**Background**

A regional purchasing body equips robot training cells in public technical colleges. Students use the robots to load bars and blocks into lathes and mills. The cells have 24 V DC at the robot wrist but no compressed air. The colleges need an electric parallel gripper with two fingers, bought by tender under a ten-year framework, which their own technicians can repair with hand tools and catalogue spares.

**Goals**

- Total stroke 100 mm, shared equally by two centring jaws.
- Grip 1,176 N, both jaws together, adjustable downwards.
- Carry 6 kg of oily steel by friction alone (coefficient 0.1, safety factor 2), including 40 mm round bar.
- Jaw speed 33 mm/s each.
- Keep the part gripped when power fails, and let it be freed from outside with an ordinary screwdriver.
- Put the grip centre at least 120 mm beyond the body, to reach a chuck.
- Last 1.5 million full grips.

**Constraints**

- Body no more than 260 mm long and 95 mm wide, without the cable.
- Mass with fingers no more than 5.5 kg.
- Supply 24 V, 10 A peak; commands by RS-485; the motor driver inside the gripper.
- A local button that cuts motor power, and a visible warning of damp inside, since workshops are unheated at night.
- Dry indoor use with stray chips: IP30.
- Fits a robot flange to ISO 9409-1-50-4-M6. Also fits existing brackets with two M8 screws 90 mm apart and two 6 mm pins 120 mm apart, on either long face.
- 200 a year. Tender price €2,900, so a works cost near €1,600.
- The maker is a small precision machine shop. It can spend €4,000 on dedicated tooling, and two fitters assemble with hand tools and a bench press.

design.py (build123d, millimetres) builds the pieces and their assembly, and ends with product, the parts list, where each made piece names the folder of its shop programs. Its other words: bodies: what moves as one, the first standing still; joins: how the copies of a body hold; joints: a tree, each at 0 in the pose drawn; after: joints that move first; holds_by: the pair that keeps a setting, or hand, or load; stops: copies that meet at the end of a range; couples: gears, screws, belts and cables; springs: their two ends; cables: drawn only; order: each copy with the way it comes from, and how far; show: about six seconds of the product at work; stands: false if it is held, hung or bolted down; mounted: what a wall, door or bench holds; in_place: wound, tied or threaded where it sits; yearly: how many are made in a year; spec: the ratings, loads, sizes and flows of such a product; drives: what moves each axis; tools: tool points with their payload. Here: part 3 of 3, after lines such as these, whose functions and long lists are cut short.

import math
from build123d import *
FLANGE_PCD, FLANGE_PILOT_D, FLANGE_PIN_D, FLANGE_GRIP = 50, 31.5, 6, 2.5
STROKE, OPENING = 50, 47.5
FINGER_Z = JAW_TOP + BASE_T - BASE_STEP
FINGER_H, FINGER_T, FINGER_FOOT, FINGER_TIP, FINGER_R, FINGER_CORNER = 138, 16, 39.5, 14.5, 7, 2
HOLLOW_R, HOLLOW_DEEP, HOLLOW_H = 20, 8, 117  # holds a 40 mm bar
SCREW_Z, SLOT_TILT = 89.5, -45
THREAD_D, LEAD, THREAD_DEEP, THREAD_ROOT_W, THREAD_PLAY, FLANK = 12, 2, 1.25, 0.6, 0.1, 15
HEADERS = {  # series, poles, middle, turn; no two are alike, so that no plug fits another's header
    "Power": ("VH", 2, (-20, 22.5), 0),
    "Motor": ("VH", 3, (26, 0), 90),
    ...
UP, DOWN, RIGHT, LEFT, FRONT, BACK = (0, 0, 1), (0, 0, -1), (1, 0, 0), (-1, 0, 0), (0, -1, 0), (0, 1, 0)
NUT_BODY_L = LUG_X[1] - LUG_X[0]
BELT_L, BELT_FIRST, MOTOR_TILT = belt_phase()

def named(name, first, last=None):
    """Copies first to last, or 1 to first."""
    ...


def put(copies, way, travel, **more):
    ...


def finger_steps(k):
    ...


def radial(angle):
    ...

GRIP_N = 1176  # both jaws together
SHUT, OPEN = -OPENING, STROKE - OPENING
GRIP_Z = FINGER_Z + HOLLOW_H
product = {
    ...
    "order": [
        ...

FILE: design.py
        put("Guide block-1", RIGHT, 110), put("Guide block-2", RIGHT, 60), put("Guide block-3", LEFT, 110), put("Guide block-4", LEFT, 60),
        {"group": "spindle", "steps": [{"put": ["Lead screw-1"]}, put("Carrier-1", RIGHT, 140), put("Carrier-2", LEFT, 140),
                                       put("Right nut-1", RIGHT, 64, lead=LEAD, at=[0, 0, SCREW_Z], aside={"Carrier-1": [-NUT_BODY_L - 1, 0, 0]}),
                                       put("Left nut-1", LEFT, 66, lead=-LEAD, at=[0, 0, SCREW_Z], aside={"Carrier-2": [NUT_BODY_L + 1, 0, 0]}),
                                       put(named("Nut screw", 2), RIGHT, 15), put(named("Nut screw", 3, 4), LEFT, 15)]},
        put("@spindle", UP, 30), put(["Buffer-1", "Buffer-4", "Home flag-1"], LEFT, 10), put(["Buffer-2", "Buffer-3"], RIGHT, 10),
        {"group": "motor", "steps": [{"put": ["Motor stator-1", "Motor rotor-1"]}, put("Motor pulley-1", RIGHT, 20),
                                     *[put(f"Short set screw-{k + 1}", radial(MOTOR_TILT + 90 * k), 8) for k in range(2)],
                                     put("Motor plate-1", RIGHT, 30), put(named("Motor screw", 4), RIGHT, 15)]},
        put("@motor", RIGHT, 95), put(named("Plate screw", 4), RIGHT, 20),
        put("Release plate-1", LEFT, 40), put(named("Plate screw", 5, 8), LEFT, 20),
        put("Bearing holder-1", LEFT, 40),
        *[put([f"Thrust bearing {r} ring-{k}" for r in ("inner", "outer")], LEFT, 40) for k in (1, 2)],
        put("Lock nut-1", LEFT, 25), put("Release cap-1", LEFT, 25), put(named("Cap screw", 4), LEFT, 30), put("Shaft seal-1", LEFT, 8),
        put([f"Floating bearing {r} ring-1" for r in ("inner", "outer")], RIGHT, 37), put("Pulley sleeve-1", RIGHT, 30),
        put(named("Carrier screw", 16), UP, 15),  # only now: the lead screw in its bearings has lined the carriers up
        put(named("Jaw dowel", 4), UP, 10), put(named("Jaw", 2), UP, 10), put(named("Jaw screw", 4), UP, 35),
        # The belt is hooked over the motor pulley; the screw pulley has no flanges, and slides into its loop up to the sleeve.
        {"put": ["Belt-1"], "in_place": "wound"}, put("Screw pulley-1", RIGHT, 25),
        *[put(f"Long set screw-{k + 1}", radial(SLOT_TILT - 90 * k), 10) for k in range(2)],
        {"group": "roller", "steps": [{"put": ["Tensioner roller-1"]}, *[put([f"Roller bearing {r} ring-{k}" for r in ("inner", "outer")], RIGHT, 12) for k in (1, 2)]]},
        put("Tensioner arm-1", BACK, 30), put("Pivot screw-1", RIGHT, 20), put("@roller", RIGHT, 15), put("Roller screw-1", RIGHT, 20),
        put("Tensioner spring-1", FRONT, 10), put("Spring seat-1", FRONT, 16), put(named("Seat screw", 2), RIGHT, 20),
        put("Backstop screw-1", BACK, 15), put("Backstop nut-1", BACK, 10),
        put("Home sensor-1", LEFT, 15), put("Sensor nut-1", LEFT, 20),
        put(named("Tray dowel", 2), UP, 10), put("Shutter tray-1", UP, 25), put(named("Tray screw", 4), UP, 20),
        put(named("Shutter", 2), UP, 15), put("Top cover-1", UP, 20), put(named("Flush screw", 5), UP, 15), put(named("Edge screw", 6), UP, 15),
        put("Side cover-1", FRONT, 14), put("Rear cover-1", BACK, 14), put(named("Grease plug", 2), BACK, 5),
        {"group": "panel", "steps": [{"put": ["Connector box-1"]}, put("Cable elbow-1", LEFT, 25), put(named("Elbow screw", 4), LEFT, 20),
                                     put(["Stop switch-1", "Stop button-1"], LEFT, 40), put("Switch nut-1", RIGHT, 25), put("Humidity lamp-1", LEFT, 35), put("Lamp nut-1", RIGHT, 20),
                                     put("Service port-1", LEFT, 35), put("Port nut-1", RIGHT, 20), put("Port cap-1", LEFT, 20),
                                     put("Release cover-1", LEFT, 40), put(named("Box screw", 3), LEFT, 10)]},
        put("@panel", LEFT, 45), put("Belt cover-1", RIGHT, 45),
        put(named("End screw", 3), RIGHT, 10), put(named("End screw", 4, 6) + named("Nose screw", 4), LEFT, 10),
        put(named("Side screw", 4) + named("Wing screw", 2), FRONT, 12), put(named("Side screw", 5, 8) + named("Wing screw", 3, 4), BACK, 12),
        put([f"{name} plug-1" for name in HEADERS], DOWN, 10),
        put("Bottom plate-1", DOWN, 12), put(named("Bottom screw", 8), DOWN, 15),
        *finger_steps(1), *finger_steps(2),
        put(["Plug-1", "Plug gland-1"], UP, 25),
    ],
    "show": [{"move": {"right jaw": OPEN}, "seconds": 0.4}, {"move": {"right jaw": HOLLOW_R - HOLLOW_DEEP + SHUT}, "seconds": 1.6}, {"move": {"right jaw": SHUT}, "seconds": 1.2},
             {"move": {"right jaw": OPEN}, "seconds": 2}, {"move": {"right jaw": 0}, "seconds": 0.6}],
    "spec": {
        "size": [None, None, FINGER_Z + FINGER_H], "volts": 24, "watts": 240,
        "grams": 5000,
        "mates": [["Bottom plate-1", f"PCD {FLANGE_PCD}"], ["Housing-1", "M8"]],
        "loads": [{"on": f"Finger-{k}", "newtons": GRIP_N / 2, "way": [s, 0, 0], "at": [s * (OPENING + HOLLOW_DEEP), 0, GRIP_Z]} for k, s in ((1, 1), (2, -1))],
    },
    "stands": False, "mounted": ["Bottom plate-1"],
}
